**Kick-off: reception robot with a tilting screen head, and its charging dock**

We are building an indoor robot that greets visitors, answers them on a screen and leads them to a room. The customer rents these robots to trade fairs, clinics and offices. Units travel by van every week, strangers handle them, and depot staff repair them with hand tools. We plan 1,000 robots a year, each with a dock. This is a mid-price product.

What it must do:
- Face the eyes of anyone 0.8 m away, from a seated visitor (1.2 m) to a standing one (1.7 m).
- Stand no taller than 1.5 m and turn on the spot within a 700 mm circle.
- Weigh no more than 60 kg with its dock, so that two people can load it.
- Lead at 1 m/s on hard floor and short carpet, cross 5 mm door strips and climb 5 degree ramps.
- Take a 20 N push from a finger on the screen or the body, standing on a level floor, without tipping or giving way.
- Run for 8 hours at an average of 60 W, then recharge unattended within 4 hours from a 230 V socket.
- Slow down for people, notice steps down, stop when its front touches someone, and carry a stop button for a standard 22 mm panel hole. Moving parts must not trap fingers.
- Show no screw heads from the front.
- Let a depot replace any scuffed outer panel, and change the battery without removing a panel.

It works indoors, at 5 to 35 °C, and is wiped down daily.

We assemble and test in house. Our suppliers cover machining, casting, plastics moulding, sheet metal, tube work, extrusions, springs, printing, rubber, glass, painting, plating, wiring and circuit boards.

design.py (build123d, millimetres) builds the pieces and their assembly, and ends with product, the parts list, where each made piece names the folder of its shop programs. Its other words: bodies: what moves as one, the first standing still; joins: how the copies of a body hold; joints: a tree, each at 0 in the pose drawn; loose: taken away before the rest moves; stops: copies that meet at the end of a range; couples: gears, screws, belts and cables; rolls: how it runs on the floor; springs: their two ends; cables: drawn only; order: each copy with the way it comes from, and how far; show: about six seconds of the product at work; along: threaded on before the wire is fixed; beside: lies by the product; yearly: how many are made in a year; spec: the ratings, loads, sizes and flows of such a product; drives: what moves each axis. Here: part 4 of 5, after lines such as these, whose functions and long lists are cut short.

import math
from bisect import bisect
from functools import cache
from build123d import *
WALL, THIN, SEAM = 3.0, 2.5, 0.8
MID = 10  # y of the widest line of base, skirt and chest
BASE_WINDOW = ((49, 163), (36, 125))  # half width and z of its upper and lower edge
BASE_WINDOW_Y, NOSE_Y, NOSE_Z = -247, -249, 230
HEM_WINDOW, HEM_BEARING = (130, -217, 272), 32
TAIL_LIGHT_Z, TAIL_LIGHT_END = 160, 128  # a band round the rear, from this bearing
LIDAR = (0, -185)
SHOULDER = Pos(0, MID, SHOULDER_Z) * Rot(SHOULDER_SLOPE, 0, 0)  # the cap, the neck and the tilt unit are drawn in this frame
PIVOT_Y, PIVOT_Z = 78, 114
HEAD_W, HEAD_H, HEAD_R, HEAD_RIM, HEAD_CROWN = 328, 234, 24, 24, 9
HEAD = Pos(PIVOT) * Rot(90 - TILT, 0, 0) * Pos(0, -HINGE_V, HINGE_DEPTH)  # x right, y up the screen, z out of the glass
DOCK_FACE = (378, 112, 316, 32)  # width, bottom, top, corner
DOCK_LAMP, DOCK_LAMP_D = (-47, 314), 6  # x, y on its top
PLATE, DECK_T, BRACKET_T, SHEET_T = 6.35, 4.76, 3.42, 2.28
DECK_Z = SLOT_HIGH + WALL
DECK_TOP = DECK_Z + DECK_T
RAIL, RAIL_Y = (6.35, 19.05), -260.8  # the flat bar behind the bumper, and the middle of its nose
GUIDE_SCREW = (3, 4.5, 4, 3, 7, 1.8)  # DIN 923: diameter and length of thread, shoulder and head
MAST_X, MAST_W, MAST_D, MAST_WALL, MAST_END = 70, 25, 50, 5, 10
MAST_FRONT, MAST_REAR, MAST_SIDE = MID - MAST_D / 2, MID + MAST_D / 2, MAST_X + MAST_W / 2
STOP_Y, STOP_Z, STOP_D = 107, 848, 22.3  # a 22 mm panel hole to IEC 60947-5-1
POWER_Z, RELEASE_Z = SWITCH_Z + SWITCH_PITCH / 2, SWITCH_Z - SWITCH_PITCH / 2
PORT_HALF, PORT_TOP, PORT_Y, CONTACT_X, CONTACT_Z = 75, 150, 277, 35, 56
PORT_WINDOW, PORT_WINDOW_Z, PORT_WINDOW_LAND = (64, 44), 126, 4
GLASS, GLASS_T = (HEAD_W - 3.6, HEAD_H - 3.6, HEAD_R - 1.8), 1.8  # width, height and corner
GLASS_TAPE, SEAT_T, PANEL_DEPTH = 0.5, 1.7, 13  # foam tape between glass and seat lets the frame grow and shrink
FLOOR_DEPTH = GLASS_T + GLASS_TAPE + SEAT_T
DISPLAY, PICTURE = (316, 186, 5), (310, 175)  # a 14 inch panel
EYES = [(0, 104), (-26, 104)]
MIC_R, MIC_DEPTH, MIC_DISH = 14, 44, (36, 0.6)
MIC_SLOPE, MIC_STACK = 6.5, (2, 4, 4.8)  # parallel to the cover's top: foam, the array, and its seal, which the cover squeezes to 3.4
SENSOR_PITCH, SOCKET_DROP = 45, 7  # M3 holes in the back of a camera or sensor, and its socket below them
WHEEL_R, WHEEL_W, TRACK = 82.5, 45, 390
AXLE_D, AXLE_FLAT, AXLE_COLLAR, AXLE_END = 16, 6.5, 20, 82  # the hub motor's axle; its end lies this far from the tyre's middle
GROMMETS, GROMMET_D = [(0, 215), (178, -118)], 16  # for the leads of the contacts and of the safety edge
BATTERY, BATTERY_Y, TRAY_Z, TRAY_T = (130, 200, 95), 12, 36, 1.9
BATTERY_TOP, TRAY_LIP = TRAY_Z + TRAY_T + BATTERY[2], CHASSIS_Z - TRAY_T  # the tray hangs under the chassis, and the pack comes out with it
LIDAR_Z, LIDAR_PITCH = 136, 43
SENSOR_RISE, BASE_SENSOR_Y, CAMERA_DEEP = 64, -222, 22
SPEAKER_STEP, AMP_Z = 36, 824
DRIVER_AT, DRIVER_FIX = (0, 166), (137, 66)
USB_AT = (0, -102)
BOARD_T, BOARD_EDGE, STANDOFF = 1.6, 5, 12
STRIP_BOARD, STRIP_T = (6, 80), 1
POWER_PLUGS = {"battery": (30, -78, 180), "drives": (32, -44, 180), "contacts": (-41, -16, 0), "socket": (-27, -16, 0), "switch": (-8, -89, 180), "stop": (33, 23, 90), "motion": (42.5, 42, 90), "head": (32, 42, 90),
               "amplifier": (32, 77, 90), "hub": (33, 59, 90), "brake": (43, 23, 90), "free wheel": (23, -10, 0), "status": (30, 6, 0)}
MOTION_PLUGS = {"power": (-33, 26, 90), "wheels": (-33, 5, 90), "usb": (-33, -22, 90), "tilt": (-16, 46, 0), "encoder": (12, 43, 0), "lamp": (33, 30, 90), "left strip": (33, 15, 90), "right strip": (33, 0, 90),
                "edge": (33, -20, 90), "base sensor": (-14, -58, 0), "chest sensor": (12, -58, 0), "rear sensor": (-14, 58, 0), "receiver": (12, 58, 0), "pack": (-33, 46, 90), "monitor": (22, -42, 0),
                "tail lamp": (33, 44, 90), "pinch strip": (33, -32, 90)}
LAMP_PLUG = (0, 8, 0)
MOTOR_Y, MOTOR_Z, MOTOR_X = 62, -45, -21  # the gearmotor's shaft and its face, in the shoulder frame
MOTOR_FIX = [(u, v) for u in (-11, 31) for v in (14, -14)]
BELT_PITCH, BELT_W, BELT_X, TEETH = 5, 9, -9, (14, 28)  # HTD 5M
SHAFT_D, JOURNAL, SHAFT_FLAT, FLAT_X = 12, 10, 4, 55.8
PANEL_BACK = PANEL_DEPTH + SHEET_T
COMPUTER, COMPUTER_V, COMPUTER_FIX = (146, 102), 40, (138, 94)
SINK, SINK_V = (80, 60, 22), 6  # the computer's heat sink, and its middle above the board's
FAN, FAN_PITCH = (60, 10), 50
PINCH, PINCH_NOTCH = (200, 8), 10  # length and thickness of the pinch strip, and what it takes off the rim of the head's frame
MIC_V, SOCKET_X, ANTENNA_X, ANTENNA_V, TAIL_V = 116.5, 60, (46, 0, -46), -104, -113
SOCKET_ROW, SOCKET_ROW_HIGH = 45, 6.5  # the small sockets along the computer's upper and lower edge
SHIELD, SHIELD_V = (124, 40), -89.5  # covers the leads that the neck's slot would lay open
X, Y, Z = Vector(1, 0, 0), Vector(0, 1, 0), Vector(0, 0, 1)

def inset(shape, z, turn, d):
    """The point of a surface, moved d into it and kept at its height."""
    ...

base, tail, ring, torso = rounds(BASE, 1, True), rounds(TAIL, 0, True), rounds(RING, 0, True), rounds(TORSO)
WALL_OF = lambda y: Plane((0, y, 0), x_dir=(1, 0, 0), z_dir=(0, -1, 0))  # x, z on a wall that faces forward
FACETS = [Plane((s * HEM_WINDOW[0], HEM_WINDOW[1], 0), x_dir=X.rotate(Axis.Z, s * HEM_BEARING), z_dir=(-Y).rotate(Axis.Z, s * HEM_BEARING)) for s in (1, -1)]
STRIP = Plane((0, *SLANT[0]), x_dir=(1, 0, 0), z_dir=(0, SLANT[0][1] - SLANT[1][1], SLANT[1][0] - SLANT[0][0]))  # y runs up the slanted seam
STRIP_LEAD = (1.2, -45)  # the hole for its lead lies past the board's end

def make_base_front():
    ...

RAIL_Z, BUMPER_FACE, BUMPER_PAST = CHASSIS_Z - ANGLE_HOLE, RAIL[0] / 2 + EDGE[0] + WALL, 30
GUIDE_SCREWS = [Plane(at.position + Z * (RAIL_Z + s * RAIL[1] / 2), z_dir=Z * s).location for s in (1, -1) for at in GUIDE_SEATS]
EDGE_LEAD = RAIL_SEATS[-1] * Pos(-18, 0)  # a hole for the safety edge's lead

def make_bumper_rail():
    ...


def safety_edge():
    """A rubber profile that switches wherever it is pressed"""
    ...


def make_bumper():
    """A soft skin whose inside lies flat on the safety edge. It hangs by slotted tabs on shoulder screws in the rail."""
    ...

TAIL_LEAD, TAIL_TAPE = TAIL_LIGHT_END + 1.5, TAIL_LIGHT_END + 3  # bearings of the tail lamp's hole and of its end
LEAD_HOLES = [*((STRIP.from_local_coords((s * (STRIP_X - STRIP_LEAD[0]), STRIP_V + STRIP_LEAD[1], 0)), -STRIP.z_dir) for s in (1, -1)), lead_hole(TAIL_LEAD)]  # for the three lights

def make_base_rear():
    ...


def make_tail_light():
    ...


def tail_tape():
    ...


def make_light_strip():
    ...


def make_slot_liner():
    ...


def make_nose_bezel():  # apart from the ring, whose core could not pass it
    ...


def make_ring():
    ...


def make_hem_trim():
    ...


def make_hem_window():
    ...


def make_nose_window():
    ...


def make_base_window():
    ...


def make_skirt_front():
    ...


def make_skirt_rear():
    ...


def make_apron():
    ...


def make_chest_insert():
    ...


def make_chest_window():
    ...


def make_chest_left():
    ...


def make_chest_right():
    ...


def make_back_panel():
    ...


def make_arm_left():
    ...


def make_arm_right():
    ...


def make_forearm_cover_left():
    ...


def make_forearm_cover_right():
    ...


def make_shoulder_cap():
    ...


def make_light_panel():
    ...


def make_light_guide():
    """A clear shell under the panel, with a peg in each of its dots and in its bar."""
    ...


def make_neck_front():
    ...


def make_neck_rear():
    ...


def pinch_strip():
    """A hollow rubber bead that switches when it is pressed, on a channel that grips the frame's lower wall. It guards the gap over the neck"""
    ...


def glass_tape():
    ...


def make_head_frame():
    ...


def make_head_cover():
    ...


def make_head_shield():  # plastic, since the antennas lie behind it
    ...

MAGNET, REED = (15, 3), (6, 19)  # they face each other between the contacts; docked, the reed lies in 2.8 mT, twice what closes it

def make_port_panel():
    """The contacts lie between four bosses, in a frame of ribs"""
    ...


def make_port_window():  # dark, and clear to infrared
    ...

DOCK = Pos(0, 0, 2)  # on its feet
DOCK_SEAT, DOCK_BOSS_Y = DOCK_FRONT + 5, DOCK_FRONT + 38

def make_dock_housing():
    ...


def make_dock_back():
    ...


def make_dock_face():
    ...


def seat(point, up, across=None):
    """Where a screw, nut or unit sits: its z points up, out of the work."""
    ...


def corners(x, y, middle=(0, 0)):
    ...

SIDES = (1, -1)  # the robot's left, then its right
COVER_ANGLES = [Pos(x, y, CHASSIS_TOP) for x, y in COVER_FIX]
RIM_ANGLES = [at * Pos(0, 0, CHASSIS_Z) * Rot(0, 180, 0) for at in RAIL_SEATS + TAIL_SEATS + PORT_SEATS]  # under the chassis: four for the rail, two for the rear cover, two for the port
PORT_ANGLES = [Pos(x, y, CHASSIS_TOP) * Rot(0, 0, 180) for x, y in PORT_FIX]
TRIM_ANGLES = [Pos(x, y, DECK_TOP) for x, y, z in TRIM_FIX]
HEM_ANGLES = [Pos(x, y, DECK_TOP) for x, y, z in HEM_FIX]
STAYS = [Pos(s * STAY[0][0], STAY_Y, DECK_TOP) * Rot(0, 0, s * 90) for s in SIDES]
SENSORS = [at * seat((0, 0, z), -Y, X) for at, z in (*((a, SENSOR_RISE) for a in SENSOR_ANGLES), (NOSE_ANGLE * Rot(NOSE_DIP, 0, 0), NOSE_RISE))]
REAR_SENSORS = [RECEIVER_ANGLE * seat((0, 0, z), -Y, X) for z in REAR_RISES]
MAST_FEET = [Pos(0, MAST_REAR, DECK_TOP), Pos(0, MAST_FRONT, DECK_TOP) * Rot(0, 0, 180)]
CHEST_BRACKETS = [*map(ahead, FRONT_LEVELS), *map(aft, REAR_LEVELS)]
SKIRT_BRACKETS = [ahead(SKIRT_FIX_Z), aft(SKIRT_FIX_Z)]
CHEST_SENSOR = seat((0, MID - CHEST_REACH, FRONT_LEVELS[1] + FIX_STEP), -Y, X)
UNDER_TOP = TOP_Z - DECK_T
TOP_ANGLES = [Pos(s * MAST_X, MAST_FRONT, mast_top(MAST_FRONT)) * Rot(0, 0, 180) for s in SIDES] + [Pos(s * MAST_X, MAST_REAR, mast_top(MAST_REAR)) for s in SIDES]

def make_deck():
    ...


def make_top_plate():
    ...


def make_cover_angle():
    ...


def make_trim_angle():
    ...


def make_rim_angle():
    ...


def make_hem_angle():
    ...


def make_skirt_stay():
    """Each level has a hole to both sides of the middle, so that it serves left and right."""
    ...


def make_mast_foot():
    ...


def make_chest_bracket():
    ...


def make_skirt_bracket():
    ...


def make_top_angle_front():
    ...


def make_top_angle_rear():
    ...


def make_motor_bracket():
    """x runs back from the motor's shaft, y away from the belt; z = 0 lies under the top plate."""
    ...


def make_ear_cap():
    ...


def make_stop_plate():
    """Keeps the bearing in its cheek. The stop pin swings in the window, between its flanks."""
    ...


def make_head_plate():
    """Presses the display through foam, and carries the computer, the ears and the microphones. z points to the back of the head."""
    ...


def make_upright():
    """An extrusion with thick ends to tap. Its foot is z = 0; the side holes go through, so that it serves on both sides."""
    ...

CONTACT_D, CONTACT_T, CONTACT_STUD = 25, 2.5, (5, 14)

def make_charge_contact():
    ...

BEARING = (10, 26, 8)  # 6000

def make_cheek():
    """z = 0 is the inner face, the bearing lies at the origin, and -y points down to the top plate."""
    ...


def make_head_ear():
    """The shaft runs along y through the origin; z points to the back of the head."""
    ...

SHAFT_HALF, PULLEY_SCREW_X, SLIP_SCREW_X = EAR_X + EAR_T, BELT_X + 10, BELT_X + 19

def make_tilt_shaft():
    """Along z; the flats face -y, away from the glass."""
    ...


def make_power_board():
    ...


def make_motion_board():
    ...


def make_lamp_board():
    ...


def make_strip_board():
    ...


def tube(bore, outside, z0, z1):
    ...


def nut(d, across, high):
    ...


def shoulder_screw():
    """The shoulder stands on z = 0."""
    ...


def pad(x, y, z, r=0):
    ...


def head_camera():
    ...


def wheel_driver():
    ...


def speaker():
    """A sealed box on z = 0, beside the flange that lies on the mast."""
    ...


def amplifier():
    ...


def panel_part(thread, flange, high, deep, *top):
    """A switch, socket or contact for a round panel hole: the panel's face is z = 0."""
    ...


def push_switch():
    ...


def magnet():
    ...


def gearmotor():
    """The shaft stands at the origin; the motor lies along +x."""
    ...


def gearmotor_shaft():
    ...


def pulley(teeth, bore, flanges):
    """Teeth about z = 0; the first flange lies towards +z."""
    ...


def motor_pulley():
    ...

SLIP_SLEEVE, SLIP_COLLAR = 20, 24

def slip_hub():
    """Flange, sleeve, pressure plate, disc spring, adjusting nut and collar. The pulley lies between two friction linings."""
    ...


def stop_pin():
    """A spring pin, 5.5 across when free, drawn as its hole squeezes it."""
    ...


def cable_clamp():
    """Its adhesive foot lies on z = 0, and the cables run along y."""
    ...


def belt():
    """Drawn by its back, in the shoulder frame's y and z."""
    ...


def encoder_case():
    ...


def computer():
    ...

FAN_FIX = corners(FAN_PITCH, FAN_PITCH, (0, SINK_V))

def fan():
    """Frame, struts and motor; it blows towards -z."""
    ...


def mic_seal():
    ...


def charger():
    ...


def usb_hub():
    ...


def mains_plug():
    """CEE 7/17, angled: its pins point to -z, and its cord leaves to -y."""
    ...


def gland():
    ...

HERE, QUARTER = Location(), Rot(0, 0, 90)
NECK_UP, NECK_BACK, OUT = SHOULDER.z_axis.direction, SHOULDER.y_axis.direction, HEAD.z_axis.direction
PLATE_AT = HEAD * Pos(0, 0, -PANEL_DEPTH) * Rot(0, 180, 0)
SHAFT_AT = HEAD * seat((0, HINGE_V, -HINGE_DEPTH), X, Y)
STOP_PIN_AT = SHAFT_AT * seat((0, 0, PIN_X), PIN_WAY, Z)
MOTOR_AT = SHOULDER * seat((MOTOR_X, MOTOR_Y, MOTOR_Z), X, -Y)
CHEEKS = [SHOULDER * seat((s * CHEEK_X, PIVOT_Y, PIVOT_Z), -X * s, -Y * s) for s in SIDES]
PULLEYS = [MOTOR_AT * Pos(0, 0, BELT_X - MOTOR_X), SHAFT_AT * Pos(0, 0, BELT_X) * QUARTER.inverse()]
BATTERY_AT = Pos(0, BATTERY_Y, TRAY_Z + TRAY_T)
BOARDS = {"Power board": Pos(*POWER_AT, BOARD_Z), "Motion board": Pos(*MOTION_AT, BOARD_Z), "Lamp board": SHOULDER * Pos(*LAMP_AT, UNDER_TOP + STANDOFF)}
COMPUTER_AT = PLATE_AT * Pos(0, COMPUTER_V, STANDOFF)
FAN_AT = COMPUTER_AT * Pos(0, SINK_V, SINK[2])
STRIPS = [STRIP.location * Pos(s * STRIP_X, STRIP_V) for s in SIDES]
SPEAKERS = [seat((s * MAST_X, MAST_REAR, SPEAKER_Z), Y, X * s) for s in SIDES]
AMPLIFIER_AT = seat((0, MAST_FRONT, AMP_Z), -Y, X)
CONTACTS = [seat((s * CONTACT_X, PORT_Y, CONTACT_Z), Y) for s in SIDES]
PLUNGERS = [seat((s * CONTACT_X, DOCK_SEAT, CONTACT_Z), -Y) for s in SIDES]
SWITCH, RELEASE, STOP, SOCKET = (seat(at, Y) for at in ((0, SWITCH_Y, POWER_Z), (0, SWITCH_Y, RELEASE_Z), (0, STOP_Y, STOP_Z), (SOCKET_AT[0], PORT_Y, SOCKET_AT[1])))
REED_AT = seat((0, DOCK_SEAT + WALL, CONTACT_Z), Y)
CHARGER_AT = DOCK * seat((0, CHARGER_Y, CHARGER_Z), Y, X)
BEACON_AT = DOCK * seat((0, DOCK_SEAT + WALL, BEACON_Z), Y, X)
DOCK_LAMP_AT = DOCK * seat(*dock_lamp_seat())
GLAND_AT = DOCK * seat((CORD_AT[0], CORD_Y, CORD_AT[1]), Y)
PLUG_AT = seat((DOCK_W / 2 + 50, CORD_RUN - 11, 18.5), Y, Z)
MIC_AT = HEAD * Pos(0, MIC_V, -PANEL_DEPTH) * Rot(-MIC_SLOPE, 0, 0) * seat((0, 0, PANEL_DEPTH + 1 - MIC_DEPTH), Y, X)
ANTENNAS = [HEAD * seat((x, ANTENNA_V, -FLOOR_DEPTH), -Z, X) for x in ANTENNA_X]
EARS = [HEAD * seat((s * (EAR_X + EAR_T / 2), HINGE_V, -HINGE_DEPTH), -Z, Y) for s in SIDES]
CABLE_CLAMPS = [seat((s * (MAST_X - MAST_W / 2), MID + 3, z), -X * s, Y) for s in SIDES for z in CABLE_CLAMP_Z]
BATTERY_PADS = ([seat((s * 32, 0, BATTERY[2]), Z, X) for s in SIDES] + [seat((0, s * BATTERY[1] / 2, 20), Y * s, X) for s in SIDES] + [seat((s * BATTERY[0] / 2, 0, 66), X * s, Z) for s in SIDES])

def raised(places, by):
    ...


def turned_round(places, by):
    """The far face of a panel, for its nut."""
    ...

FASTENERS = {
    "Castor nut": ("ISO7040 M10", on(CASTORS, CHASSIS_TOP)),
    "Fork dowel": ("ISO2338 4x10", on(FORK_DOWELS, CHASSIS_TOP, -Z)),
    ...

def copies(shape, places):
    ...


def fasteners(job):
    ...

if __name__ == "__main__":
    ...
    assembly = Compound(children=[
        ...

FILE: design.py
        *copies(make_cover_angle(), PORT_ANGLES + COVER_ANGLES),  # Cover angle
        *copies(make_rim_angle(), RIM_ANGLES),  # Rim angle
        Pos(0, 0, RAIL_Z) * make_bumper_rail(),  # Bumper rail-1
        HERE * safety_edge(),  # Safety edge-1
        HERE * make_bumper(),  # Bumper-1
        *copies(shoulder_screw(), GUIDE_SCREWS),  # Guide screw
        HERE * make_port_panel(),  # Port panel-1
        seat((0, PORT_Y, PORT_WINDOW_Z), Y, X) * make_port_window(),  # Port window-1
        *copies(make_charge_contact(), CONTACTS),  # Charge contact
        seat((0, PORT_Y - WALL, CONTACT_Z), -Y) * magnet(),  # Port magnet-1
        SWITCH * push_switch(),  # Power switch-1
        RELEASE * push_switch(),  # Free-wheel switch-1
        SOCKET * panel_part(16, 19, 2.5, 18, (6.5, 2.5), (6.5, -6), (0, -6)),  # Charge socket-1
        *copies(nut(16, 19, 3), turned_round([SWITCH, SOCKET, *PLUNGERS, RELEASE], WALL)),  # Panel nut
        Pos(0, 0, DECK_Z) * make_deck(),  # Deck-1
        HERE * make_ring(),  # Ring-1
        HERE * make_nose_bezel(),  # Nose bezel-1

        HERE * make_slot_liner(),  # Slot liner-1
        WALL_OF(NOSE_Y).location * Pos(0, NOSE_Z) * make_nose_window(),  # Nose window-1
        HERE * make_base_front(),  # Base front-1
        WALL_OF(BASE_WINDOW_Y).location * Pos(0, BASE_WINDOW[1][1]) * make_base_window(),  # Base window-1
        HERE * make_base_rear(),  # Base rear-1
        *copies(make_strip_board(), STRIPS),  # Strip board
        *copies(make_light_strip(), STRIPS),  # Light strip
        HERE * tail_tape(),  # Tail lamp-1
        HERE * make_tail_light(),  # Tail light-1
        HERE * make_hem_trim(),  # Hem trim-1
        *copies(make_hem_window(), [facet.location * Pos(0, HEM_WINDOW[2]) for facet in FACETS]),  # Hem window
        *copies(make_trim_angle(), TRIM_ANGLES),  # Trim angle
        *copies(make_hem_angle(), HEM_ANGLES),  # Hem angle
        *copies(make_skirt_stay(), STAYS),  # Skirt stay
        Pos(*DRIVER_AT, DECK_TOP) * wheel_driver(),  # Wheel driver-1
        Pos(*USB_AT, DECK_TOP) * usb_hub(),  # USB hub-1
        BOARDS["Power board"] * make_power_board(),  # Power board-1
        BOARDS["Motion board"] * make_motion_board(),  # Motion board-1
        *copies(make_upright(), [Pos(s * MAST_X, MID, DECK_TOP) for s in SIDES]),  # Upright
        *copies(make_mast_foot(), MAST_FEET),  # Mast foot
        *copies(cable_clamp(), CABLE_CLAMPS),  # Cable clamp
        *copies(make_top_angle_front(), TOP_ANGLES[:2]),  # Top angle front
        *copies(make_top_angle_rear(), TOP_ANGLES[2:]),  # Top angle rear
        SHOULDER * Pos(0, 0, UNDER_TOP) * make_top_plate(),  # Top plate-1
        *copies(make_cheek(), CHEEKS),  # Cheek
        *copies(tube(BEARING[0], 15.1, 0, BEARING[2]), raised(CHEEKS, -BEARING[2])),  # Tilt bearing inner ring
        *copies(tube(15.7, BEARING[1], 0, BEARING[2]), raised(CHEEKS, -BEARING[2])),  # Tilt bearing outer ring
        CHEEKS[0] * make_stop_plate(),  # Stop plate-1
        CHEEKS[1] * encoder_case(),  # Tilt encoder-1
        CHEEKS[1] * tube(SHAFT_D + 0.04, 17, 0.5, 9),  # Encoder hub-1
        SHAFT_AT * make_tilt_shaft(),  # Tilt shaft-1
        STOP_PIN_AT * stop_pin(),  # Stop pin-1
        PULLEYS[1] * slip_hub(),  # Slip hub-1
        PULLEYS[1] * pulley(TEETH[1], SLIP_SLEEVE, 2),  # Tilt pulley-1
        SHOULDER * Pos(MOTOR_X + SHEET_T, MOTOR_Y, UNDER_TOP) * QUARTER * make_motor_bracket(),  # Motor bracket-1
        MOTOR_AT * gearmotor(),  # Tilt motor-1
        MOTOR_AT * gearmotor_shaft(),  # Tilt motor shaft-1
        PULLEYS[0] * motor_pulley(),  # Motor pulley-1
        SHOULDER * Plane.YZ.offset(BELT_X).location * belt(),  # Belt-1
        BOARDS["Lamp board"] * make_lamp_board(),  # Lamp board-1
        SHOULDER * make_neck_front(),  # Neck front-1
        SHOULDER * make_neck_rear(),  # Neck rear-1
        SHOULDER * make_shoulder_cap(),  # Shoulder cap-1
        SHOULDER * make_light_panel(),  # Light panel-1
        SHOULDER * make_light_guide(),  # Light guide-1
        *copies(make_chest_bracket(), CHEST_BRACKETS),  # Chest bracket
        *copies(make_skirt_bracket(), SKIRT_BRACKETS),  # Skirt bracket
        AMPLIFIER_AT * amplifier(),  # Amplifier-1
        *copies(speaker(), SPEAKERS),  # Speaker
        HERE * make_chest_window(),  # Chest window-1
        HERE * make_skirt_front(),  # Skirt front-1
        HERE * make_apron(),  # Apron-1
        HERE * make_chest_insert(),  # Chest insert-1
        HERE * make_skirt_rear(),  # Skirt rear-1
        HERE * make_back_panel(),  # Back panel-1
        STOP * panel_part(22, 29, 6, 40, (8, 6), (8, 12), (16, 12), (16, 17), (11, 21), (0, 22)),  # Stop button-1
        *copies(nut(22, 27, 5), turned_round([STOP], WALL)),  # Stop button nut
        HERE * make_chest_left(),  # Chest left-1
        HERE * make_chest_right(),  # Chest right-1
        HERE * make_arm_left(),  # Arm left-1
        HERE * make_arm_right(),  # Arm right-1
        HERE * make_forearm_cover_left(),  # Forearm cover left-1
        HERE * make_forearm_cover_right(),  # Forearm cover right-1
        *copies(make_head_ear(), EARS),  # Head ear
        *copies(make_ear_cap(), [at * Pos(0, 0, SHAFT_FLAT) * QUARTER for at in EARS]),  # Ear cap
        HEAD * make_head_frame(),  # Head frame-1
        HEAD * pinch_strip(),  # Pinch strip-1
        HEAD * glass_tape(),  # Glass tape-1
        HEAD * Pos(0, 0, -GLASS_T) * pad(*GLASS[:2], GLASS_T, GLASS[2]),  # Touch glass-1
        HEAD * Pos(0, 0, -FLOOR_DEPTH - DISPLAY[2]) * pad(*DISPLAY),  # Display-1
        *copies(pad(12, 160, PANEL_DEPTH - FLOOR_DEPTH - DISPLAY[2]), [HEAD * Pos(s * x, 0, -PANEL_DEPTH) for x in (86, 142) for s in SIDES]),  # Display pad
        *copies(head_camera(), [HEAD * Pos(x, v, -FLOOR_DEPTH) for x, v in EYES]),  # Head camera
        *copies(pad(36, 10, 0.8), ANTENNAS),  # Antenna
        PLATE_AT * make_head_plate(),  # Head plate-1
        COMPUTER_AT * computer(),  # Computer-1
        FAN_AT * fan(),  # Fan-1
        HEAD * seat((0, SHIELD_V, -PANEL_BACK), -Z, X) * make_head_shield(),  # Head shield-1
        MIC_AT * tube(6, 2 * MIC_R + 8, 0, MIC_STACK[0]),  # Microphone pad-1
        MIC_AT * Pos(0, 0, MIC_STACK[0]) * tube(6, 2 * MIC_R + 8, 0, MIC_STACK[1]),  # Microphone ring-1
        MIC_AT * Pos(0, 0, sum(MIC_STACK[:2])) * mic_seal(),  # Microphone seal-1
        HEAD * make_head_cover(),  # Head cover-1
        DOCK * make_dock_housing(),  # Dock housing-1
        DOCK * WALL_OF(DOCK_SEAT).location * Pos(0, DOCK_FACE[1]) * make_dock_face(),  # Dock face-1
        *copies(panel_part(16, 20, 3, 30, (5, 3), (5, 11.5), (3, 13.5), (0, 13.5)), PLUNGERS),  # Dock contact
        BEACON_AT * pad(134, 24, 10, 3),  # Dock beacon-1
        REED_AT * tube(0, REED[0], 0, REED[1]),  # Dock reed switch-1
        DOCK_LAMP_AT * panel_part(DOCK_LAMP_D - 0.1, 8, 0.6, 14, (2.5, 1.4), (0, 1.6)),  # Dock lamp-1
        CHARGER_AT * charger(),  # Charger-1
        DOCK * make_dock_back(),  # Dock back-1
        GLAND_AT * gland(),  # Cord gland-1
        PLUG_AT * mains_plug(),  # Mains plug-1
        *fasteners("Castor nut"),  # Castor nut
        *fasteners("Fork dowel"),  # Fork dowel
        *fasteners("Fork screw"),  # Fork screw
        *fasteners("Clamp dowel"),  # Clamp dowel
        *fasteners("Clamp foot screw"),  # Clamp foot screw
        *fasteners("Clamp screw"),  # Clamp screw
        *fasteners("Pivot washer"),  # Pivot washer
        *fasteners("Pivot screw"),  # Pivot screw
        *fasteners("Spring bolt"),  # Spring bolt
        *fasteners("Tray screw"),  # Tray screw
        *fasteners("Post screw"),  # Post screw
        *fasteners("Lidar screw"),  # Lidar screw
        *fasteners("Sensor screw"),  # Sensor screw
        *fasteners("Angle screw"),  # Angle screw
        *fasteners("Rim screw"),  # Rim screw
        *fasteners("Tail nut"),  # Tail nut
        *fasteners("Tail screw"),  # Tail screw
        *fasteners("Base boss screw"),  # Base boss screw
        *fasteners("Port screw"),  # Port screw
        *fasteners("Base cover screw"),  # Base cover screw
        *fasteners("Contact washer"),  # Contact washer
        *fasteners("Contact nut"),  # Contact nut
        *fasteners("Deck screw"),  # Deck screw
        *fasteners("Standoff"),  # Standoff
        *fasteners("Board screw"),  # Board screw
        *fasteners("Driver screw"),  # Driver screw
        *fasteners("Mast screw"),  # Mast screw
        *fasteners("Mast foot screw"),  # Mast foot screw
        *fasteners("Top angle screw"),  # Top angle screw
        *fasteners("Top angle nut"),  # Top angle nut
        *fasteners("Top plate screw"),  # Top plate screw
        *fasteners("Yoke dowel"),  # Yoke dowel
        *fasteners("Yoke screw"),  # Yoke screw
        *fasteners("Motor foot screw"),  # Motor foot screw
        *fasteners("Motor screw"),  # Motor screw
        *fasteners("Motor pulley screw"),  # Motor pulley screw
        *fasteners("Tilt pulley screw"),  # Tilt pulley screw
        *fasteners("Stop plate screw"),  # Stop plate screw
        *fasteners("Encoder screw"),  # Encoder screw
        *fasteners("Neck screw"),  # Neck screw
        *fasteners("Cap screw"),  # Cap screw
        *fasteners("Light panel screw"),  # Light panel screw
        *fasteners("Bracket screw"),  # Bracket screw
        *fasteners("Front cover screw"),  # Front cover screw
        *fasteners("Hem screw"),  # Hem screw
        *fasteners("Skirt screw"),  # Skirt screw
        *fasteners("Sound screw"),  # Sound screw
        *fasteners("Bracket nut"),  # Bracket nut
        *fasteners("Rear cover screw"),  # Rear cover screw
        *fasteners("Chest screw"),  # Chest screw
        *fasteners("Arm screw"),  # Arm screw
        *fasteners("Ear screw"),  # Ear screw
        *fasteners("Ear cap screw"),  # Ear cap screw
        *fasteners("Fan screw"),  # Fan screw
        *fasteners("Head plate screw"),  # Head plate screw
        *fasteners("Head cover screw"),  # Head cover screw
        *fasteners("Charger screw"),  # Charger screw
        *fasteners("Dock screw"),  # Dock screw
        *fasteners("Gland nut"),  # Gland nut
        *fasteners("Front foot"),  # Front foot
        *fasteners("Rear foot"),  # Rear foot
    ])


# ---------------------------------------------------------------- the product
SILVER, GREY, DARK, BLACK, WHITE = "#c9c6c2 paint", "#8a8784 paint", "#4a4846 paint", "#1c1c1e plastic", "#f2f1ee plastic"
STEEL, ALUMINIUM, FREE_CUTTING = "mild steel S235", "aluminium 5052-H32", "free-cutting steel 11SMnPb30"
MADE = [  # material, finish, pieces
    ("ABS", SILVER, "Base front, Ring, Nose bezel, Apron, Chest left, Chest right, Back panel, Arm left, Arm right, Shoulder cap"),
    ("ABS", GREY, "Hem trim, Skirt front, Skirt rear, Chest insert, Forearm cover left, Forearm cover right"),
    ("ABS", DARK, "Base rear, Neck front, Neck rear"),
    ("ABS", BLACK, "Slot liner, Light panel"),
    ("PC-ABS", BLACK, "Head frame, Head cover"),
    ("PC-ABS V0", BLACK, "Port panel"),
    ("PC-ABS V0", WHITE, "Dock housing, Dock back"),
    ("PC", "#101014 plastic", "Chest window"),
    ("PC", "#20c8f0 plastic", "Light guide"),
    ("PC", "#ff8f7a plastic", "Light strip, Tail light"),  # lit red
    ("TPU", BLACK, "Bumper"),
    ("acrylic", "#101014 plastic", "Hem window, Nose window, Base window, Port window, Head shield, Dock face"),
    (STEEL, "black paint", "Chassis, Deck"),
    (STEEL, "zinc steel", "Pivot fork, Swing arm, Battery tray, Battery strap, Lidar stand, Sensor angle, Nose angle, Cover angle, Trim angle, Hem angle, Mast foot, Top angle front, Top angle rear, Motor bracket, Chest bracket, Skirt bracket, Stop plate, Ear cap"),
    (STEEL, "zinc steel", "Axle cap, Bumper rail, Rim angle, Receiver angle, Skirt stay"),
    (ALUMINIUM, "aluminium", "Top plate, Head plate"),
    ("aluminium 6063-T6", "aluminium", "Upright"),
    ("aluminium 6061-T6", "aluminium", "Axle clamp, Cheek, Head ear, Spring cap"),
    (FREE_CUTTING, "zinc steel", "Post"),
    ("stainless steel 303", "stainless steel", "Pivot pin, Tilt shaft"),
    ("brass C360", "nickel", "Charge contact"),
    ("spring steel", "blackened steel", "Spring"),
    ("FR4", "green plastic", "Power board, Motion board, Lamp board, Strip board"),
]


def thread(male, d, pitch, start, end):
    return {"male": male, "d": d, "pitch": pitch, "from": list(start), "to": list(end)}


def tapped_holes(d, pitch, places, deep):
    return [thread(False, d, pitch, (u, v, 0), (u, v, deep)) for u, v in places]


def unit_of(name, finish, grams, material=None, threads=()):
    return {"bought": name, "finish": finish, "grams": grams} | ({"material": material} if material else {}) | ({"threads": list(threads)} if threads else {})


HUB_MOTOR = "brushless hub motor 24 V 150 W, 165 mm solid tyre, 16 mm axle with collar and sunk flat, two sealed 6002 bearings, Hall sensors and 4096 count encoder"
CASTOR = "swivel castor, 50 mm polyurethane wheel, M10 stem, 50 kg"
GEARMOTOR = "self-locking worm gear motor 12 V 10 W, 150:1, 20 rpm, 1.5 N m, holding 2.5 N m at rest, 8 mm D shaft"
ENCODER = "hollow-shaft absolute magnetic encoder 12 bit 3.3 V, 12 mm bore"
SLIP_PULLEY = "timing pulley HTD 5M, 28 teeth, two flanges, on a friction slip hub set to 3.5 N m, 12 bore"
SENSOR_THREADS = tapped_holes(3, 0.5, [(s * SENSOR_PITCH / 2, 0) for s in SIDES], 7)
PULLEY_THREAD = lambda bore, hub, d, pitch, x: [thread(False, d, pitch, (hub / 2, 0, x - BELT_X), (bore / 2, 0, x - BELT_X))]
BUFFER_STUD = [thread(True, 6, 1, (0, 0, 0), (0, 0, -6))]
PANEL_THREAD = lambda d: [thread(True, d, 1, (0, 0, 0), (0, 0, -12))]
BOUGHT = {
    "Castor stem": unit_of(CASTOR, "zinc steel", 55, "steel", [thread(True, 10, 1.5, (0, 0, 0), (0, 0, 18))]),
    "Castor fork": unit_of(CASTOR, "zinc steel", 90, "steel"),
    "Castor wheel": unit_of(CASTOR, "grey plastic", 45),
    "Pivot bush": unit_of("flanged polymer plain bearing 10 x 12 x 5", "dark grey plastic", 0.5, "acetal (POM)"),
    "Hub stator": unit_of(HUB_MOTOR, "steel", 1250, "steel"),
    "Hub rotor": unit_of(HUB_MOTOR, "aluminium", 1150),
    "Tyre": unit_of(HUB_MOTOR, "black rubber", 480, "rubber"),
    "Hub bearing inner ring": unit_of(HUB_MOTOR, "steel", 10, "steel"),
    "Hub bearing outer ring": unit_of(HUB_MOTOR, "steel", 20, "steel"),
    "Droop stop": unit_of("rubber buffer 20 x 8.5, M6 stud", "black rubber", 8, "rubber", BUFFER_STUD),
    "Bump stop": unit_of("conical rubber buffer 21.5 x 27, M6 stud", "black rubber", 13, "rubber", BUFFER_STUD),
    "Battery": unit_of("lithium-ion battery pack 25.2 V 20 Ah, 7S6P, with protection board, thermistor and CAN fuel gauge", "#2456a8 plastic", 3600),
    "Battery pad": unit_of("self-adhesive foam pad 50 x 30 x 4, squeezed to 3", "black foam", 1, "foam"),
    "Lidar": unit_of("2D lidar 5 V 2 W, 25 m, USB", "black plastic", 190, threads=tapped_holes(3, 0.5, corners(LIDAR_PITCH, LIDAR_PITCH), 8)),
    "Range sensor": unit_of("time-of-flight range sensor 5 V 0.5 W, CAN", "black plastic", 25, threads=SENSOR_THREADS),
    "Dock receiver": unit_of("infrared docking receiver with answering emitter, three sectors, 5 V 0.5 W, CAN", "black plastic", 25, threads=SENSOR_THREADS),
    "Depth camera": unit_of("depth camera 5 V 2 W, USB", "dark grey plastic", 70, threads=SENSOR_THREADS),
    "Safety edge": unit_of("self-adhesive safety edge 18 x 12, 540 long, 24 V 10 mA with 8k2 end resistor, 2 mm to trip and 6 mm of overtravel", "black rubber", 110, "rubber"),
    "Guide screw": unit_of("slotted shoulder screw M3 x 3 to DIN 923, with locking patch", "stainless steel", 1, "stainless steel", [thread(True, GUIDE_SCREW[0], 0.5, (0, 0, 0), (0, 0, -GUIDE_SCREW[1]))]),
    "Power switch": unit_of("latching push switch 16 mm, 36 V 10 A", "stainless steel", 18, threads=PANEL_THREAD(16)),
    "Free-wheel switch": unit_of("momentary push switch 16 mm, normally closed, 36 V 10 A", "stainless steel", 18, threads=PANEL_THREAD(16)),
    "Port magnet": {"bought": "MAGNET 15x3"},
    "Charge socket": unit_of("GX16 panel socket, 2 poles, 125 V 7 A", "nickel", 14, threads=PANEL_THREAD(16)),
    "Panel nut": unit_of("panel nut M16x1", "nickel", 2, "brass", [thread(False, 16, 1, (0, 0, 0), (0, 0, 3))]),
    "Grommet": unit_of("rubber grommet for a 16 mm hole in 6 mm plate, 11 bore", "black rubber", 1.5, "rubber"),
    "Tail lamp": unit_of("self-adhesive red LED tape 12 V 2 W, 5 mm wide", "white plastic", 4),
    "Wheel driver": unit_of("dual hub motor servo driver 24 V, 2 x 15 A, CAN, with quick-stop input", "black paint", 430),
    "USB hub": unit_of("industrial USB 3 hub 5 V 3 A, 7 ports", "black paint", 140),
    "Tilt bearing inner ring": {"bought": "BEARING 6000"},
    "Tilt bearing outer ring": {"bought": "BEARING 6000"},
    "Stop pin": unit_of("slotted spring pin 5 x 24, heavy duty, to ISO 8752", "blackened steel", 2.3, "spring steel"),
    "Cable clamp": unit_of("self-adhesive latching cable clamp, 36 x 22 inside", "white plastic", 3, "PA6"),
    "Tilt encoder": unit_of(ENCODER, "black plastic", 12),
    "Encoder hub": unit_of(ENCODER, "aluminium", 4),
    "Slip hub": unit_of(SLIP_PULLEY, "blackened steel", 105, "steel", PULLEY_THREAD(SHAFT_D, SLIP_COLLAR, 5, 0.8, SLIP_SCREW_X)),
    "Tilt pulley": unit_of(SLIP_PULLEY, "aluminium", 37, "aluminium"),
    "Motor pulley": unit_of("timing pulley HTD 5M, 14 teeth, 8 bore, one flange", "aluminium", 12, "aluminium", PULLEY_THREAD(8, 16, 4, 0.7, PULLEY_SCREW_X)),
    "Belt": unit_of("timing belt HTD 425-5M-9", "black rubber", 14, "rubber"),
    "Tilt motor": unit_of(GEARMOTOR, "zinc steel", 340, threads=tapped_holes(4, 0.7, MOTOR_FIX, -9)),
    "Tilt motor shaft": unit_of(GEARMOTOR, "steel", 20, "steel"),
    "Amplifier": unit_of("class D amplifier module 12 V, 2 x 15 W", "black paint", 130),
    "Speaker": unit_of("boxed loudspeaker 4 ohm 15 W", "black plastic", 150),
    "Stop button": unit_of("emergency stop button 22 mm, latching, two normally closed contacts, 24 V 3 A", "#d01c1c plastic", 45, threads=PANEL_THREAD(22)),
    "Stop button nut": unit_of("panel nut M22x1", "black plastic", 2, threads=[thread(False, 22, 1, (0, 0, 0), (0, 0, 5))]),
    "Pinch strip": unit_of("anti-pinch switching strip 8 x 200 on a self-adhesive channel, 24 V 10 mA with 8k2 end resistor, trips at 10 N and 1 mm, 5 mm of overtravel", "black rubber", 10, "rubber"),
    "Glass tape": unit_of("die-cut double-sided acrylic foam tape, 0.5 thick", "black foam", 7, "foam"),
    "Touch glass": unit_of("toughened 14 inch capacitive touch glass 3.3 V, with its controller on a flat tail", "clear", 335, "glass"),
    "Display": unit_of("14 inch LCD panel 1920 x 1080, 12 V 5 W", "#1d4f86 plastic", 330),
    "Display pad": unit_of("self-adhesive foam strip 160 x 12 x 6, squeezed to 4", "black foam", 1, "foam"),
    "Head camera": unit_of("camera module 3.3 V 0.3 W", "black plastic", 3),
    "Antenna": unit_of("self-adhesive antenna for WLAN or 4G", "black plastic", 1),
    "Computer": unit_of("single-board computer 12 V 15 W, eight cores, 8 GB, with heat sink and fan socket", "#1f5c3a plastic", 230,
                        threads=[thread(False, 3, 0.5, (x, y, SINK[2]), (x, y, SINK[2] - 9)) for x, y in FAN_FIX]),
    "Fan": unit_of("axial fan 60 x 60 x 10, 12 V 1 W, 25 m3/h, with speed signal", "black plastic", 28),
    "Microphone ring": unit_of("six-microphone array 3.3 V", "black plastic", 6),
    "Microphone pad": unit_of("self-adhesive foam ring 36 x 6 x 2", "black foam", 0.3, "foam"),
    "Microphone seal": unit_of("self-adhesive closed-cell foam gasket 36 x 4.8 with six 4 mm ports", "black foam", 0.6, "foam"),
    "Dock contact": unit_of("sprung charging contact 16 mm, 36 V 10 A, 3 N, drawn pressed in by 4 of its 8 mm", "nickel", 25, threads=PANEL_THREAD(16)),
    "Dock beacon": unit_of("infrared docking beacon and receiver 12 V 1 W, with a normally closed output and one for a lamp", "black plastic", 30),
    "Dock reed switch": unit_of("sealed reed proximity switch 6 x 19, normally open, closes at 1.4 mT, 30 V 0.5 A", "black plastic", 2),
    "Dock lamp": unit_of("panel indicator LED 12 V 20 mA, for a 6 mm hole", "#9aa0a0 plastic", 1),
    "Charger": unit_of("enclosed class II lithium charger 230 V to 29.4 V 7 A, with fuse, enable input and a 12 V 0.5 A standby output", "black plastic", 900),
    "Cord gland": {"bought": "GLAND M12", "finish": "black plastic"},
    "Mains plug": unit_of("angled mains plug CEE 7/17, 250 V 16 A", "black plastic", 40),
}


def named(piece, *numbers):
    """Copies of a piece, by number or by (first, last)."""
    return [f"{piece}-{k}" for n in numbers or [1] for k in (range(n[0], n[1] + 1) if isinstance(n, tuple) else [n])]


def every(job):
    return named(job, (1, len(FASTENERS[job][1])))


def put(names, way, travel):
    return [{"put": [names] if isinstance(names, str) else names, "from": list(way), "travel": travel}]


def fit(job, *numbers, way=1, travel=25):
    """Standard parts go in along their own axes: one step for each direction."""
    found = {}
    for name in named(job, *numbers) if numbers else every(job):
        axis = FASTENERS[job][1][int(name.rpartition("-")[2]) - 1].z_axis.direction * way
        found.setdefault(tuple(round(v, 5) + 0 for v in axis), []).append(name)
    return [step for axis, names in found.items() for step in put(names, axis, travel)]


def group(name, first, steps, way, travel):
    """Built on the bench, then put in as one."""
    return [{"group": name, "steps": [{"put": [first]}, *steps]}, *put("@" + name, way, travel)]


def hub_parts(k):
    return [f"Hub stator-{k}", f"Hub rotor-{k}", f"Tyre-{k}", *named("Hub bearing inner ring", 2 * k - 1, 2 * k), *named("Hub bearing outer ring", 2 * k - 1, 2 * k)]


def drive_unit(k, s):
    pair = (2 * k - 1, 2 * k)
    return [
        *group(f"arm {k}", f"Swing arm-{k}", [*put(f"Pivot bush-{2 * k - 1}", X, 10), *put(f"Pivot bush-{2 * k}", -X, 10), *fit("Clamp dowel", pair), *put(f"Axle clamp-{k}", Z, 30), *fit("Clamp foot screw", pair),
                                              *put(f"Spring cap-{k}", Z, 30), *fit("Spring bolt", k), *put(f"Spring-{k}", Z, 30)], -Z, 90),
        *put(f"Pivot pin-{k}", X * s, 80), *fit("Pivot washer", k), *fit("Pivot screw", k),
        *put(hub_parts(k), Z, 170), *put(f"Axle cap-{k}", Z, 20), *fit("Clamp screw", (4 * k - 3, 4 * k))]


def sensor_unit(k, bracket, sensor):
    return [*group(f"sensor {k}", bracket, [*put(sensor, SENSORS[k - 1].z_axis.direction, 20), *fit("Sensor screw", 2 * k - 1, 2 * k)], Z, 110), *fit("Angle screw", 2 * k - 1, 2 * k)]


def bearing(k):
    return [f"Tilt bearing inner ring-{k}", f"Tilt bearing outer ring-{k}"]


HEAD_UP = HEAD.y_axis.direction
ORDER = [
    {"put": ["Chassis-1"]}, *put(named("Grommet", 1, 2), Z, 12),
    *(step for k in range(1, 5) for step in put([f"Castor stem-{k}", f"Castor fork-{k}", f"Castor wheel-{k}"], -Z, 30)), *fit("Castor nut"),
    *fit("Fork dowel"), *put(named("Pivot fork", 1, 2), -Z, 30), *fit("Fork screw"), *put(named("Bump stop", 1, 2), -Z, 20), *put(named("Droop stop", 1, 2), Z, 20),
    *drive_unit(1, 1), *drive_unit(2, -1),
    *put("Battery strap-1", Z, 80), *fit("Tray screw", (5, 8)),
    *put(named("Post", (1, 4)), Z, 100), *fit("Post screw", (1, 4)),
    *sensor_unit(1, "Sensor angle-1", "Range sensor-1"),
    *group("lidar", "Lidar stand-1", [*put("Lidar-1", Z, 20), *fit("Lidar screw")], Z, 90), *fit("Tray screw", (9, 12)),
    *group("rear sensors", "Receiver angle-1", [*put(["Range sensor-3", "Dock receiver-1"], Y, 20), *fit("Sensor screw", (11, 14))], Z, 110), *fit("Angle screw", 9, 10),
    *(step for k in (1, 2) for step in group(f"tail angle {k}", f"Rim angle-{k + 4}", fit("Tail nut", k, travel=6), -Z, 40)), *put(named("Rim angle", 7, 8), -Z, 40), *fit("Rim screw", (9, 16)),
    *group("port", "Port panel-1", [*put([*named("Charge contact", 1, 2), "Charge socket-1", "Port window-1"], Y, 40), *fit("Contact washer"), *fit("Contact nut"),
                                    *put(["Panel nut-2", "Port magnet-1"], -Y, 40), *put(named("Cover angle", 1, 2), -Y, 30), *fit("Base boss screw", 1, 2)], Y, 60), *fit("Port screw"), *fit("Base cover screw", (1, 4)),
    *group("deck", "Deck-1", [*fit("Standoff", (1, 10), way=-1), *put("Ring-1", -Z, 100), *put("Nose bezel-1", -Y, 30), *put("Nose window-1", -Y, 30), *put("Slot liner-1", -Z, 30), *fit("Deck screw", (1, 4))], Z, 80), *fit("Post screw", (5, 8)),
    *group("base front", "Base front-1", [*put("Base window-1", -Y, 30), *put(named("Cover angle", (3, 6)), Y, 30), *fit("Base boss screw", (3, 6))], -Y, 260), *fit("Base cover screw", (5, 12)),
    *group("bumper", "Bumper rail-1", [*put(named("Rim angle", (1, 4)), Z, 40), *fit("Rim screw", (17, 20)), *put("Safety edge-1", -Y, 130), *put("Bumper-1", -Y, 150),
                                       *put(named("Guide screw", (1, 4)), Z, 20), *put(named("Guide screw", (5, 8)), -Z, 20)], -Z, 60), *fit("Rim screw", (1, 8)),
    *group("base rear", "Base rear-1", [*put(named("Strip board", 1, 2), STRIP.z_dir, 10), *put(named("Light strip", 1, 2), STRIP.z_dir, 15),
                                          *put("Tail lamp-1", Y, 100), *put("Tail light-1", Y, 100)], Y, 380), *fit("Deck screw", (5, 8)), *fit("Tail screw"),
    *sensor_unit(4, "Nose angle-1", "Depth camera-3"), *sensor_unit(2, "Sensor angle-2", "Depth camera-1"), *sensor_unit(3, "Sensor angle-3", "Depth camera-2"),
    *group("hem trim", "Hem trim-1", [*put("Hem window-1", FACETS[0].z_dir, 30), *put("Hem window-2", FACETS[1].z_dir, 30), *put(named("Trim angle", (1, 4)), Y, 30), *fit("Base boss screw", (7, 10))], Z, 100),
    *put(named("Hem angle", 1, 2) + named("Skirt stay", 1, 2), Z, 100), *fit("Angle screw", (11, 26)),
    *put(["Wheel driver-1", "USB hub-1", "Power board-1", "Motion board-1"], Z, 100), *fit("Driver screw"), *fit("Board screw", (1, 10)),
    *group("mast", "Mast foot-1", [*put(named("Upright", 1, 2), -Y, 30), *put("Mast foot-2", -Y, 30), *fit("Mast screw"), *put(named("Cable clamp", (1, 3)), -X, 10), *put(named("Cable clamp", (4, 6)), X, 10)], Z, 100), *fit("Mast foot screw"),
    *(step for k, name in enumerate(named("Top angle front", 1, 2) + named("Top angle rear", 1, 2), 1) for step in group(f"top angle {k}", name, fit("Top angle nut", k, travel=6), Y * (1 if k > 2 else -1), 30)),
    *fit("Top angle screw"),
    *group("tilt unit", "Top plate-1", [
        *fit("Standoff", 11, 12, way=-1), *fit("Yoke dowel"), *put("Lamp board-1", NECK_UP, 20), *fit("Board screw", 11, 12),
        *group("yoke", "Tilt shaft-1", [
            *put("Stop pin-1", STOP_PIN_AT.z_axis.direction, 30), *put(["Slip hub-1", "Tilt pulley-1"], -X, 100), *fit("Tilt pulley screw"),
            {"put": ["Belt-1"], "in_place": "threaded"},  # an endless belt, slipped over the shaft's end and the pulley's flange
            *group("left cheek", "Cheek-1", [*put(bearing(1), -X, 15), *put("Stop plate-1", -X, 15), *fit("Stop plate screw")], X, 60),
            *group("right cheek", "Cheek-2", [*put(bearing(2), X, 15), *put(["Tilt encoder-1", "Encoder hub-1"], X, 15), *fit("Encoder screw")], -X, 60)], NECK_UP, 70),
        *fit("Yoke screw", 1, 2), *put("Motor bracket-1", -NECK_UP, 30), *fit("Yoke screw", 3, 4), *fit("Motor foot screw"),
        *put(["Tilt motor-1", "Tilt motor shaft-1"], -X, 40), *fit("Motor screw"), *put("Motor pulley-1", X, 30), *fit("Motor pulley screw")], NECK_UP, 90),
    *fit("Top plate screw"),
    *put("Neck front-1", -NECK_BACK, 60), *put("Neck rear-1", NECK_BACK, 70), *fit("Neck screw", travel=55),
    {"put": ["Shoulder cap-1"], "path": [list(NECK_UP * 35), list(NECK_BACK * 12), list(NECK_UP * 120)]}, *fit("Cap screw"),
    *group("chest light", "Light panel-1", put("Light guide-1", -NECK_UP, 30), NECK_UP, 40), *fit("Light panel screw"),
    *group("chest window", "Chest bracket-2", [*put("Range sensor-2", -Y, 20), *fit("Sensor screw", 9, 10), *put("Chest window-1", -Y, 50), *fit("Front cover screw", 1, 2)], -NECK_BACK, 120),
    *put(["Chest bracket-1", "Skirt bracket-1", "Amplifier-1"], -Y, 90), *fit("Bracket screw", (1, 6)), *fit("Sound screw", 1, 2),
    *put("Skirt front-1", -Y, 290), *fit("Front cover screw", 3, 4), *fit("Hem screw"), *put("Apron-1", -Y, 120), *fit("Front cover screw", (5, 8)), *put("Chest insert-1", -Y, 70), *fit("Front cover screw", (9, 12)),
    *put(named("Speaker", 1, 2), Y, 40), *fit("Sound screw", (3, 6)),
    *group("rear skirt bracket", "Skirt bracket-2", fit("Bracket nut", 1, 2, travel=10), Y, 60),
    *group("lower rear bracket", "Chest bracket-3", fit("Bracket nut", (3, 6), travel=10), Y, 60),
    *group("upper rear bracket", "Chest bracket-4", fit("Bracket nut", 7, 8, travel=10), Y, 90), *fit("Bracket screw", (7, 12)),
    *put("Skirt rear-1", Y, 290), *fit("Skirt screw"),
    *group("back panel", "Back panel-1", [*put(["Stop button-1", "Power switch-1", "Free-wheel switch-1"], Y, 60), *put(["Stop button nut-1", *named("Panel nut", 1, 5)], -Y, 50)], Y, 90), *fit("Rear cover screw", travel=60),
    *put("Chest left-1", X, 110), *put("Chest right-1", -X, 110), *fit("Chest screw", travel=70),
    *group("left arm", "Arm left-1", put("Forearm cover left-1", X, 60), X, 50), *group("right arm", "Arm right-1", put("Forearm cover right-1", -X, 60), -X, 50), *fit("Arm screw", travel=60),
    *group("screen", "Head frame-1", [
        *put("Glass tape-1", OUT, 10), *put("Touch glass-1", OUT, 10), *put(["Display-1", *named("Head camera", 1, 2), *named("Antenna", (1, 3))], -OUT, 30), *put(named("Display pad", (1, 4)), -OUT, 30),
        *group("computer", "Head plate-1", [*fit("Standoff", (13, 16), way=-1), *put(named("Head ear", 1, 2), -OUT, 20), *fit("Ear screw"), *put("Computer-1", -OUT, 60), *fit("Board screw", (13, 16)),
                                            *put("Fan-1", -OUT, 20), *fit("Fan screw"),
                                            *put("Head shield-1", -OUT, 10), *(step for name in ("pad", "ring", "seal") for step in put(f"Microphone {name}-1", HEAD_UP, 10))], -OUT, 40),
        *fit("Head plate screw"), *put("Pinch strip-1", -OUT, 20)], OUT, 90), *put(named("Ear cap", 1, 2), -OUT, 20), *fit("Ear cap screw"),
    *put("Head cover-1", Y, 120), *fit("Head cover screw", travel=45),
    *group("battery", "Battery-1", [*(step for k, at in enumerate(BATTERY_PADS, 1) for step in put(f"Battery pad-{k}", at.z_axis.direction, 10)), *put("Battery tray-1", -Z, 40)], -Z, 125), *fit("Tray screw", (1, 4)),
    *group("dock", "Dock housing-1", [
        *put(["Dock face-1", *named("Dock contact", 1, 2)], -Y, 40), *put(named("Panel nut", 3, 4), Y, 40), *put(["Dock beacon-1", "Dock reed switch-1"], Y, 90), *put("Charger-1", Y, 90), *fit("Charger screw"),
        *put("Dock lamp-1", DOCK_LAMP_AT.z_axis.direction, 20),
        *group("dock back", "Dock back-1", [*put("Cord gland-1", Y, 20), *fit("Gland nut")], Y, 60), *fit("Dock screw", travel=75), *fit("Front foot", way=-1), *fit("Rear foot", way=-1)], Y, 40),
    *put("Mains plug-1", Z, 40),
]


# ---------------------------------------------------------------- cables
def lead(d, *corners_, finish="black rubber"):
    """A cable along straight runs, bent to three and a half diameters. A corner that isn't on the frame is (body, point)."""
    bodies, at = zip(*((c[0], Vector(c[1])) if isinstance(tuple(c)[0], str) else ("frame", Vector(c)) for c in corners_))
    ways = [(b - a).normalized() for a, b in zip(at, at[1:])]
    room = [(b - a).length * (0.95 if k in (0, len(ways) - 1) else 0.49) for k, (a, b) in enumerate(zip(at, at[1:]))]
    through = [[bodies[0], at[0], ways[0]]]
    for k in range(1, len(ways)):
        cut = min(max(3, 3.5 * d * math.tan(math.radians(ways[k - 1].get_angle(ways[k]) / 2))), room[k - 1], room[k])
        through += [[bodies[k], at[k] - ways[k - 1] * cut, ways[k - 1]], [bodies[k], at[k] + ways[k] * cut, ways[k]]]
    return {"d": d, "finish": finish, "through": [[body, list(p), list(way)] for body, p, way in [*through, [bodies[-1], at[-1], ways[-1]]]]}


def point(frame, *at):
    return (frame * Pos(*at)).position


def plug(name, z):
    """A socket on the power or the motion board, and the corner at height z above it."""
    board_name, plugs = ("Power board", POWER_PLUGS) if name in POWER_PLUGS else ("Motion board", MOTION_PLUGS)
    at = point(BOARDS[board_name], *plugs[name][:2], BOARD_T)
    return [at, (at.X, at.Y, z)]


def down_to(x, y, z, end):
    return [(x, y, z), (x, y, end)]


def driver_socket(k, z):
    return down_to(DRIVER_AT[0] + 28 * k - 42, DRIVER_AT[1] - 40, z, DECK_TOP + 37)


def hub_socket(x, row, z):
    return down_to(x, USB_AT[1] + 8 * row, z, DECK_TOP + 18)


def up_mast(name, z, x, y):
    """From a board round the back of an upright, and up between the two."""
    return [*plug(name, z), (math.copysign(96, x), MAST_REAR + 24, z), (x, MAST_REAR + 24, z + 8), (x, y, z + 70)]


def through_deck(x, y, low, name, high):
    return [(x, y, low), (x, y, high), *plug(name, high)[::-1]]


def in_head(*points):
    return [("tilt", point(HEAD, *p)) for p in points]


def in_shoulder(*points):
    return [point(SHOULDER, *p) for p in points]


def up_neck(x, back=0):
    """Through the top plate, behind the shaft and out of the neck."""
    return in_shoulder((x, 30, -70), (x, 88 + back, -32), (x, 93 + back, 60), (x, 93 + back, 137))


def round_fan(x, v, depth):
    """Up the neck, and round the fan to the computer in a loop that takes up the tilt."""
    return [*up_neck(x), *in_head((x + 4, 1, -52), (x + 36, 9, -depth), (SOCKET_X, v, -depth), (SOCKET_X, v, -SOCKET_DEPTH))]


def to_computer(x, row):
    """Over the computer's lower (-1) or upper (1) edge, and into a socket on its back."""
    v, top = COMPUTER_V + row * SOCKET_ROW, PANEL_DEPTH + STANDOFF + SOCKET_ROW_HIGH
    return [(x, v + row * 9, -top - 6), (x, v, -top - 6), (x, v, -top)]


def behind_display(x):
    """Between display and head plate, up to the plate's window."""
    return [(x, -80, 2 - PANEL_DEPTH), (x, COMPUTER_V - SOCKET_ROW - 9, 2 - PANEL_DEPTH), *to_computer(x, -1)]


SOCKET_DEPTH, RED, BLUE = PANEL_DEPTH + STANDOFF + 9, "red rubber", "blue rubber"

# Supply rails. Plugs of one size carry the same rail on the same pins; all others differ.
#   Battery, 25.2 V (21 to 29.4): a 20 A fuse to the stop relay, and a 7 A fuse through the power switch to the four converters (4.6 A at most).
#     It is charged at 7 A through the contacts or the socket. Each has its own 10 A fuse and ideal diode (0.15 W), so neither is ever live
#     from the other or from the pack. The pack reports charge, current and temperature by CAN.
#   Drives, 25.2 V, 13 A, 20 A peak, through the relay to the wheel driver (each hub motor's phases, Hall sensors and encoder in one cable;
#     commands by CAN). The power switch, the stop button's first contact and a transistor of the controller, in series, feed both the
#     driver's quick-stop input and the relay's coil. Whichever opens, the driver brakes at once, in 0.6 s at most, and a capacitor holds the
#     relay in for 1 to 3 s. The controller keeps its transistor off after a stop until it is reset on the screen, and while a cord is in the socket.
#     The relay's one changeover contact breaks the pack off the driver before it lays a resistor of 0.68 ohm across the driver's supply, so
#     nothing ever shorts a live bridge. The dead bridge's diodes feed the motors' current into it: 9.7 A at 1.2 m/s, 23 N of drag at 0.4 m/s,
#     and 0.5 m/s down a ramp of 5 degrees. While a thumb holds the free-wheel switch on its back, that circuit is open and it rolls at about 10 N.
#   A comparator shuts all four converters off when the pack falls to 20.7 V, and lets them start again at 22.8 V.
#   12 V logic, 3 A converter, 2.4 A: computer (which feeds fan, display, touch glass, cameras and microphones) and motion board. The motion
#     board switches the three lamp boards and the tail lamp, and makes 5 V for the three range sensors and the dock receiver (all on CAN)
#     and 3.3 V for its controller, its inertial sensor, the tilt encoder, the safety edge and the pinch strip. It reads the
#     volts of pack, contacts, socket and stop circuit through the status lead.
#   12 V sound, 3 A converter, 2.8 A peak: amplifier.
#   12 V tilt, 3 A converter, 0.8 A, 2 A peak: the tilt motor's bridge, through the stop button's second contact. The controller backs
#     the head off when the pinch strip trips or the bridge's current rises, and nods at a quarter of the speed where the gap is under 25.
#     It nods only while the strip's end resistor reads right.
#   5 V, 3 A converter, 1.9 A: USB hub, with the lidar and the three depth cameras.
#   Dock: 230 V cord to the charger. Its 12 V standby output feeds beacon and lamp. The magnet in the robot's port closes the reed
#     switch, which switches on the 29.4 V, 7 A to the sprung contacts: a flat or switched-off robot charges when it is pushed onto them. The
#     beacon breaks that loop when the robot signals that it will leave. The socket is for a service charger, which is sold apart.
CABLES = [
    lead(6, point(BATTERY_AT, -40, 60, BATTERY[2] + 8), point(BATTERY_AT, -40, 60, BATTERY[2] + 36), (44, 20, BATTERY_TOP + 36), *through_deck(-97, -22, BATTERY_TOP + 36, "battery", 262), finish=RED),
    lead(6, *plug("drives", 272), (-92, 104, 272), *driver_socket(1, 272), finish=RED),
    *(lead(6, *((f"{hand} suspension", (s * x, 0, WHEEL_R)) for x in (TRACK / 2 - AXLE_END, 92)), (s * 92, 0, 135), (s * 103, 58, 165), (s * 103, 58, 266), (s * 88, 112, 266), *driver_socket(k, 266))
      for hand, s, k in (("left", 1, 3), ("right", -1, 0))),
    lead(3, *plug("brake", 279), (-100, 96, 279), *down_to(DRIVER_AT[0] + 7, DRIVER_AT[1] - 40, 279, DECK_TOP + 37), finish="yellow rubber"),
    lead(4, *up_mast("free wheel", 308, -44, 26), (-44, 26, RELEASE_Z - 55), (0, 24, RELEASE_Z), point(RELEASE, 0, 0, -28)),
    lead(3.5, *plug("status", 244), (-108, 98, 244), (150, 98, 244), *plug("monitor", 254)[::-1]),
    lead(3, point(BATTERY_AT, 40, 60, BATTERY[2] + 8), point(BATTERY_AT, 40, 60, BATTERY[2] + 48), (-44, 40, BATTERY_TOP + 48), *through_deck(97, 38, BATTERY_TOP + 48, "pack", 238)),
    *(lead(3, point(at, 0, -SOCKET_DROP, 0), point(at, 0, -SOCKET_DROP, -34), *through_deck(x, 158, 170, name, z)) for at, name, x, z in zip(REAR_SENSORS, ("rear sensor", "receiver"), (124, 140), (260, 264))),
    lead(4, *plug("wheels", 282), (112, 108, 282), *driver_socket(2, 282), finish=BLUE),
    # These two leads end in ring terminals under a second nut on the contacts' studs
    *(lead(3, point(at, 0, 0, -CONTACT_STUD[1]), point(at, 0, 0, -34), (s * 3, 215, CONTACT_Z - 6), (s * 3, 215, 104), (s * 2 - 140, 148, 170), (s * 2 - 140, 148, 256 + s * 2), *plug("contacts", 256 + s * 2)[::-1], finish=colour)
      for at, s, colour in zip(CONTACTS, SIDES, (RED, "black rubber"))),
    lead(4, point(SOCKET, 0, 0, -18), point(SOCKET, 0, 0, -42), *through_deck(-128, 158, 165, "socket", 266)),
    lead(3, *up_mast("switch", 316, -51, 26), (-51, 26, POWER_Z - 40), (0, 24, POWER_Z), point(SWITCH, 0, 0, -28)),
    lead(5, *plug("motion", 250), (-112, 90, 250), (116, 90, 250), *plug("power", 250)[::-1]),
    lead(4, *up_mast("stop", 300, -37, 26), (-37, 26, STOP_Z - 30), (0, 20, STOP_Z), point(STOP, 0, 0, -40), finish="yellow rubber"),
    lead(4, *up_mast("amplifier", 284, -51, 14), (-51, 14, AMP_Z - 60), (-30, 14, AMP_Z - 12), (-30, MAST_FRONT, AMP_Z - 12)),
    lead(4, *up_mast("head", 292, -44, 20), (-44, 20, 900), *round_fan(10, 70, 62), finish=RED),
    lead(4.5, *hub_socket(32, 1, 300)[::-1], (42, 4, 340), (42, 4, 900), *round_fan(14.6, 56, 57), finish=BLUE),
    lead(3, (24, MAST_FRONT, AMP_Z + 12), (24, 14, AMP_Z + 12), (24, 14, 900), *round_fan(18.6, 40, 52)),
    *(lead(2.5, (s * 12, MAST_FRONT, AMP_Z - 18), (s * 12, MAST_REAR, AMP_Z - 18)) for s in SIDES),
    lead(4, *up_mast("tilt", 288, 51, 26), (51, 26, 905), (-10, -16, 945), point(MOTOR_AT, 122, 3, -16), point(MOTOR_AT, 96, 3, -16)),
    lead(3, *up_mast("encoder", 296, 51, 20), (51, 20, 960), *in_shoulder((10, 76, -56), (-11, 91, -30), (-11, 91, 8), (-23.5, 91, 34), (-23.5, PIVOT_Y, 66)), point(CHEEKS[1], 0, -24, 4.5)),
    lead(3, *up_mast("lamp", 304, 51, 12), (51, 12, 950), *in_shoulder((0, -56, -44), (0, -56, 12)), *(point(BOARDS["Lamp board"], *LAMP_PLUG[:2], z) for z in (12.8, BOARD_T))),
    lead(3, *plug("chest sensor", 292), (51, -44, 292), (51, 0, 350), (51, 0, 930), point(CHEST_SENSOR, 0, -SOCKET_DROP, -32), point(CHEST_SENSOR, 0, -SOCKET_DROP, 0)),
    lead(4, *plug("hub", 250), *hub_socket(-44, 1, 250)),
    lead(3.5, *plug("usb", 256), *hub_socket(44, 1, 256), finish=BLUE),
    *(lead(4, point(at, 0, -SOCKET_DROP, 0), point(at, 0, -SOCKET_DROP, -34), *hub_socket(s * 30, -1, DECK_TOP + SENSOR_RISE - SOCKET_DROP), finish=BLUE) for at, s in zip(SENSORS[1:3], SIDES)),
    lead(4, point(SENSORS[3], 0, -SOCKET_DROP, 0), point(SENSORS[3], 0, -SOCKET_DROP, -48), *hub_socket(0, -1, 248), finish=BLUE),
    lead(4, (0, LIDAR[1] + 27.75, LIDAR_Z + 10), (0, -110, LIDAR_Z + 10), (100, -31, LIDAR_Z + 10), (100, -31, 246), *hub_socket(14, 1, 246), finish=BLUE),
    lead(3, point(SENSORS[0], 0, -SOCKET_DROP, 0), point(SENSORS[0], 0, -SOCKET_DROP, -84), (50, -50, 154), *through_deck(108, -22, 154, "base sensor", 242)),
    lead(3, point(EDGE_LEAD, 0, -RAIL[0], RAIL_Z), point(EDGE_LEAD, 0, 15, RAIL_Z), (*GROMMETS[1], RAIL_Z), (*GROMMETS[1], 146), (160, -72, 146), (158, -22, 176), *through_deck(109, -8, 180, "edge", 248)),
    *(lead(2.5, point(at, 0, 3 - STRIP_BOARD[1] / 2, STRIP_T + 1.6), *(point(at, -s * STRIP_LEAD[0], STRIP_LEAD[1], w) for w in (STRIP_T + 1.6, -18)), (s * 242, -16, 110), (s * 240, y, 188), *through_deck(108, y, 188, f"{hand} strip", z))
      for at, s, hand, y, z in zip(STRIPS, SIDES, ("left", "right"), (24, 14), (240, 236))),
    lead(1.6, inset(tail, TAIL_LIGHT_Z, TAIL_TAPE, -0.9), *(LEAD_HOLES[2][0] + LEAD_HOLES[2][1] * k for k in (-1.3, 24)), *through_deck(150, 150, 170, "tail lamp", 248)),
    lead(2, *up_mast("pinch strip", 312, 45, 18), (45, 18, 880), *up_neck(12.3, 4), *in_head((8, 2, -56), (-80, -6, -44), *((-96, v, PINCH[1] / 2 - HEAD_RIM) for v in (-84, PINCH[1] - 1 - HEAD_H / 2)))),
    lead(1.5, *(("tilt", point(FAN_AT, x, 0, 3)) for x in (FAN[0] / 2, 45)), *in_head((-SOCKET_X, 46, -48), (-SOCKET_X, 46, -SOCKET_DEPTH))),
    lead(1, *in_head((-28, COMPUTER_V - SOCKET_ROW - 9, -FLOOR_DEPTH - DISPLAY[2]), *to_computer(-28, -1)), finish="amber plastic"),
    lead(0.6, *in_head((0, TAIL_V, -GLASS_T), (0, TAIL_V, 2 - PANEL_DEPTH), *behind_display(-12)), finish="amber plastic"),
    *(lead(1, *in_head((x + s * 10, v, -8), (x + s * 27, v, -8), (x + s * 27, v, -24), *to_computer(s * 36, 1)), finish="amber plastic") for (x, v), s in zip(EYES, SIDES)),
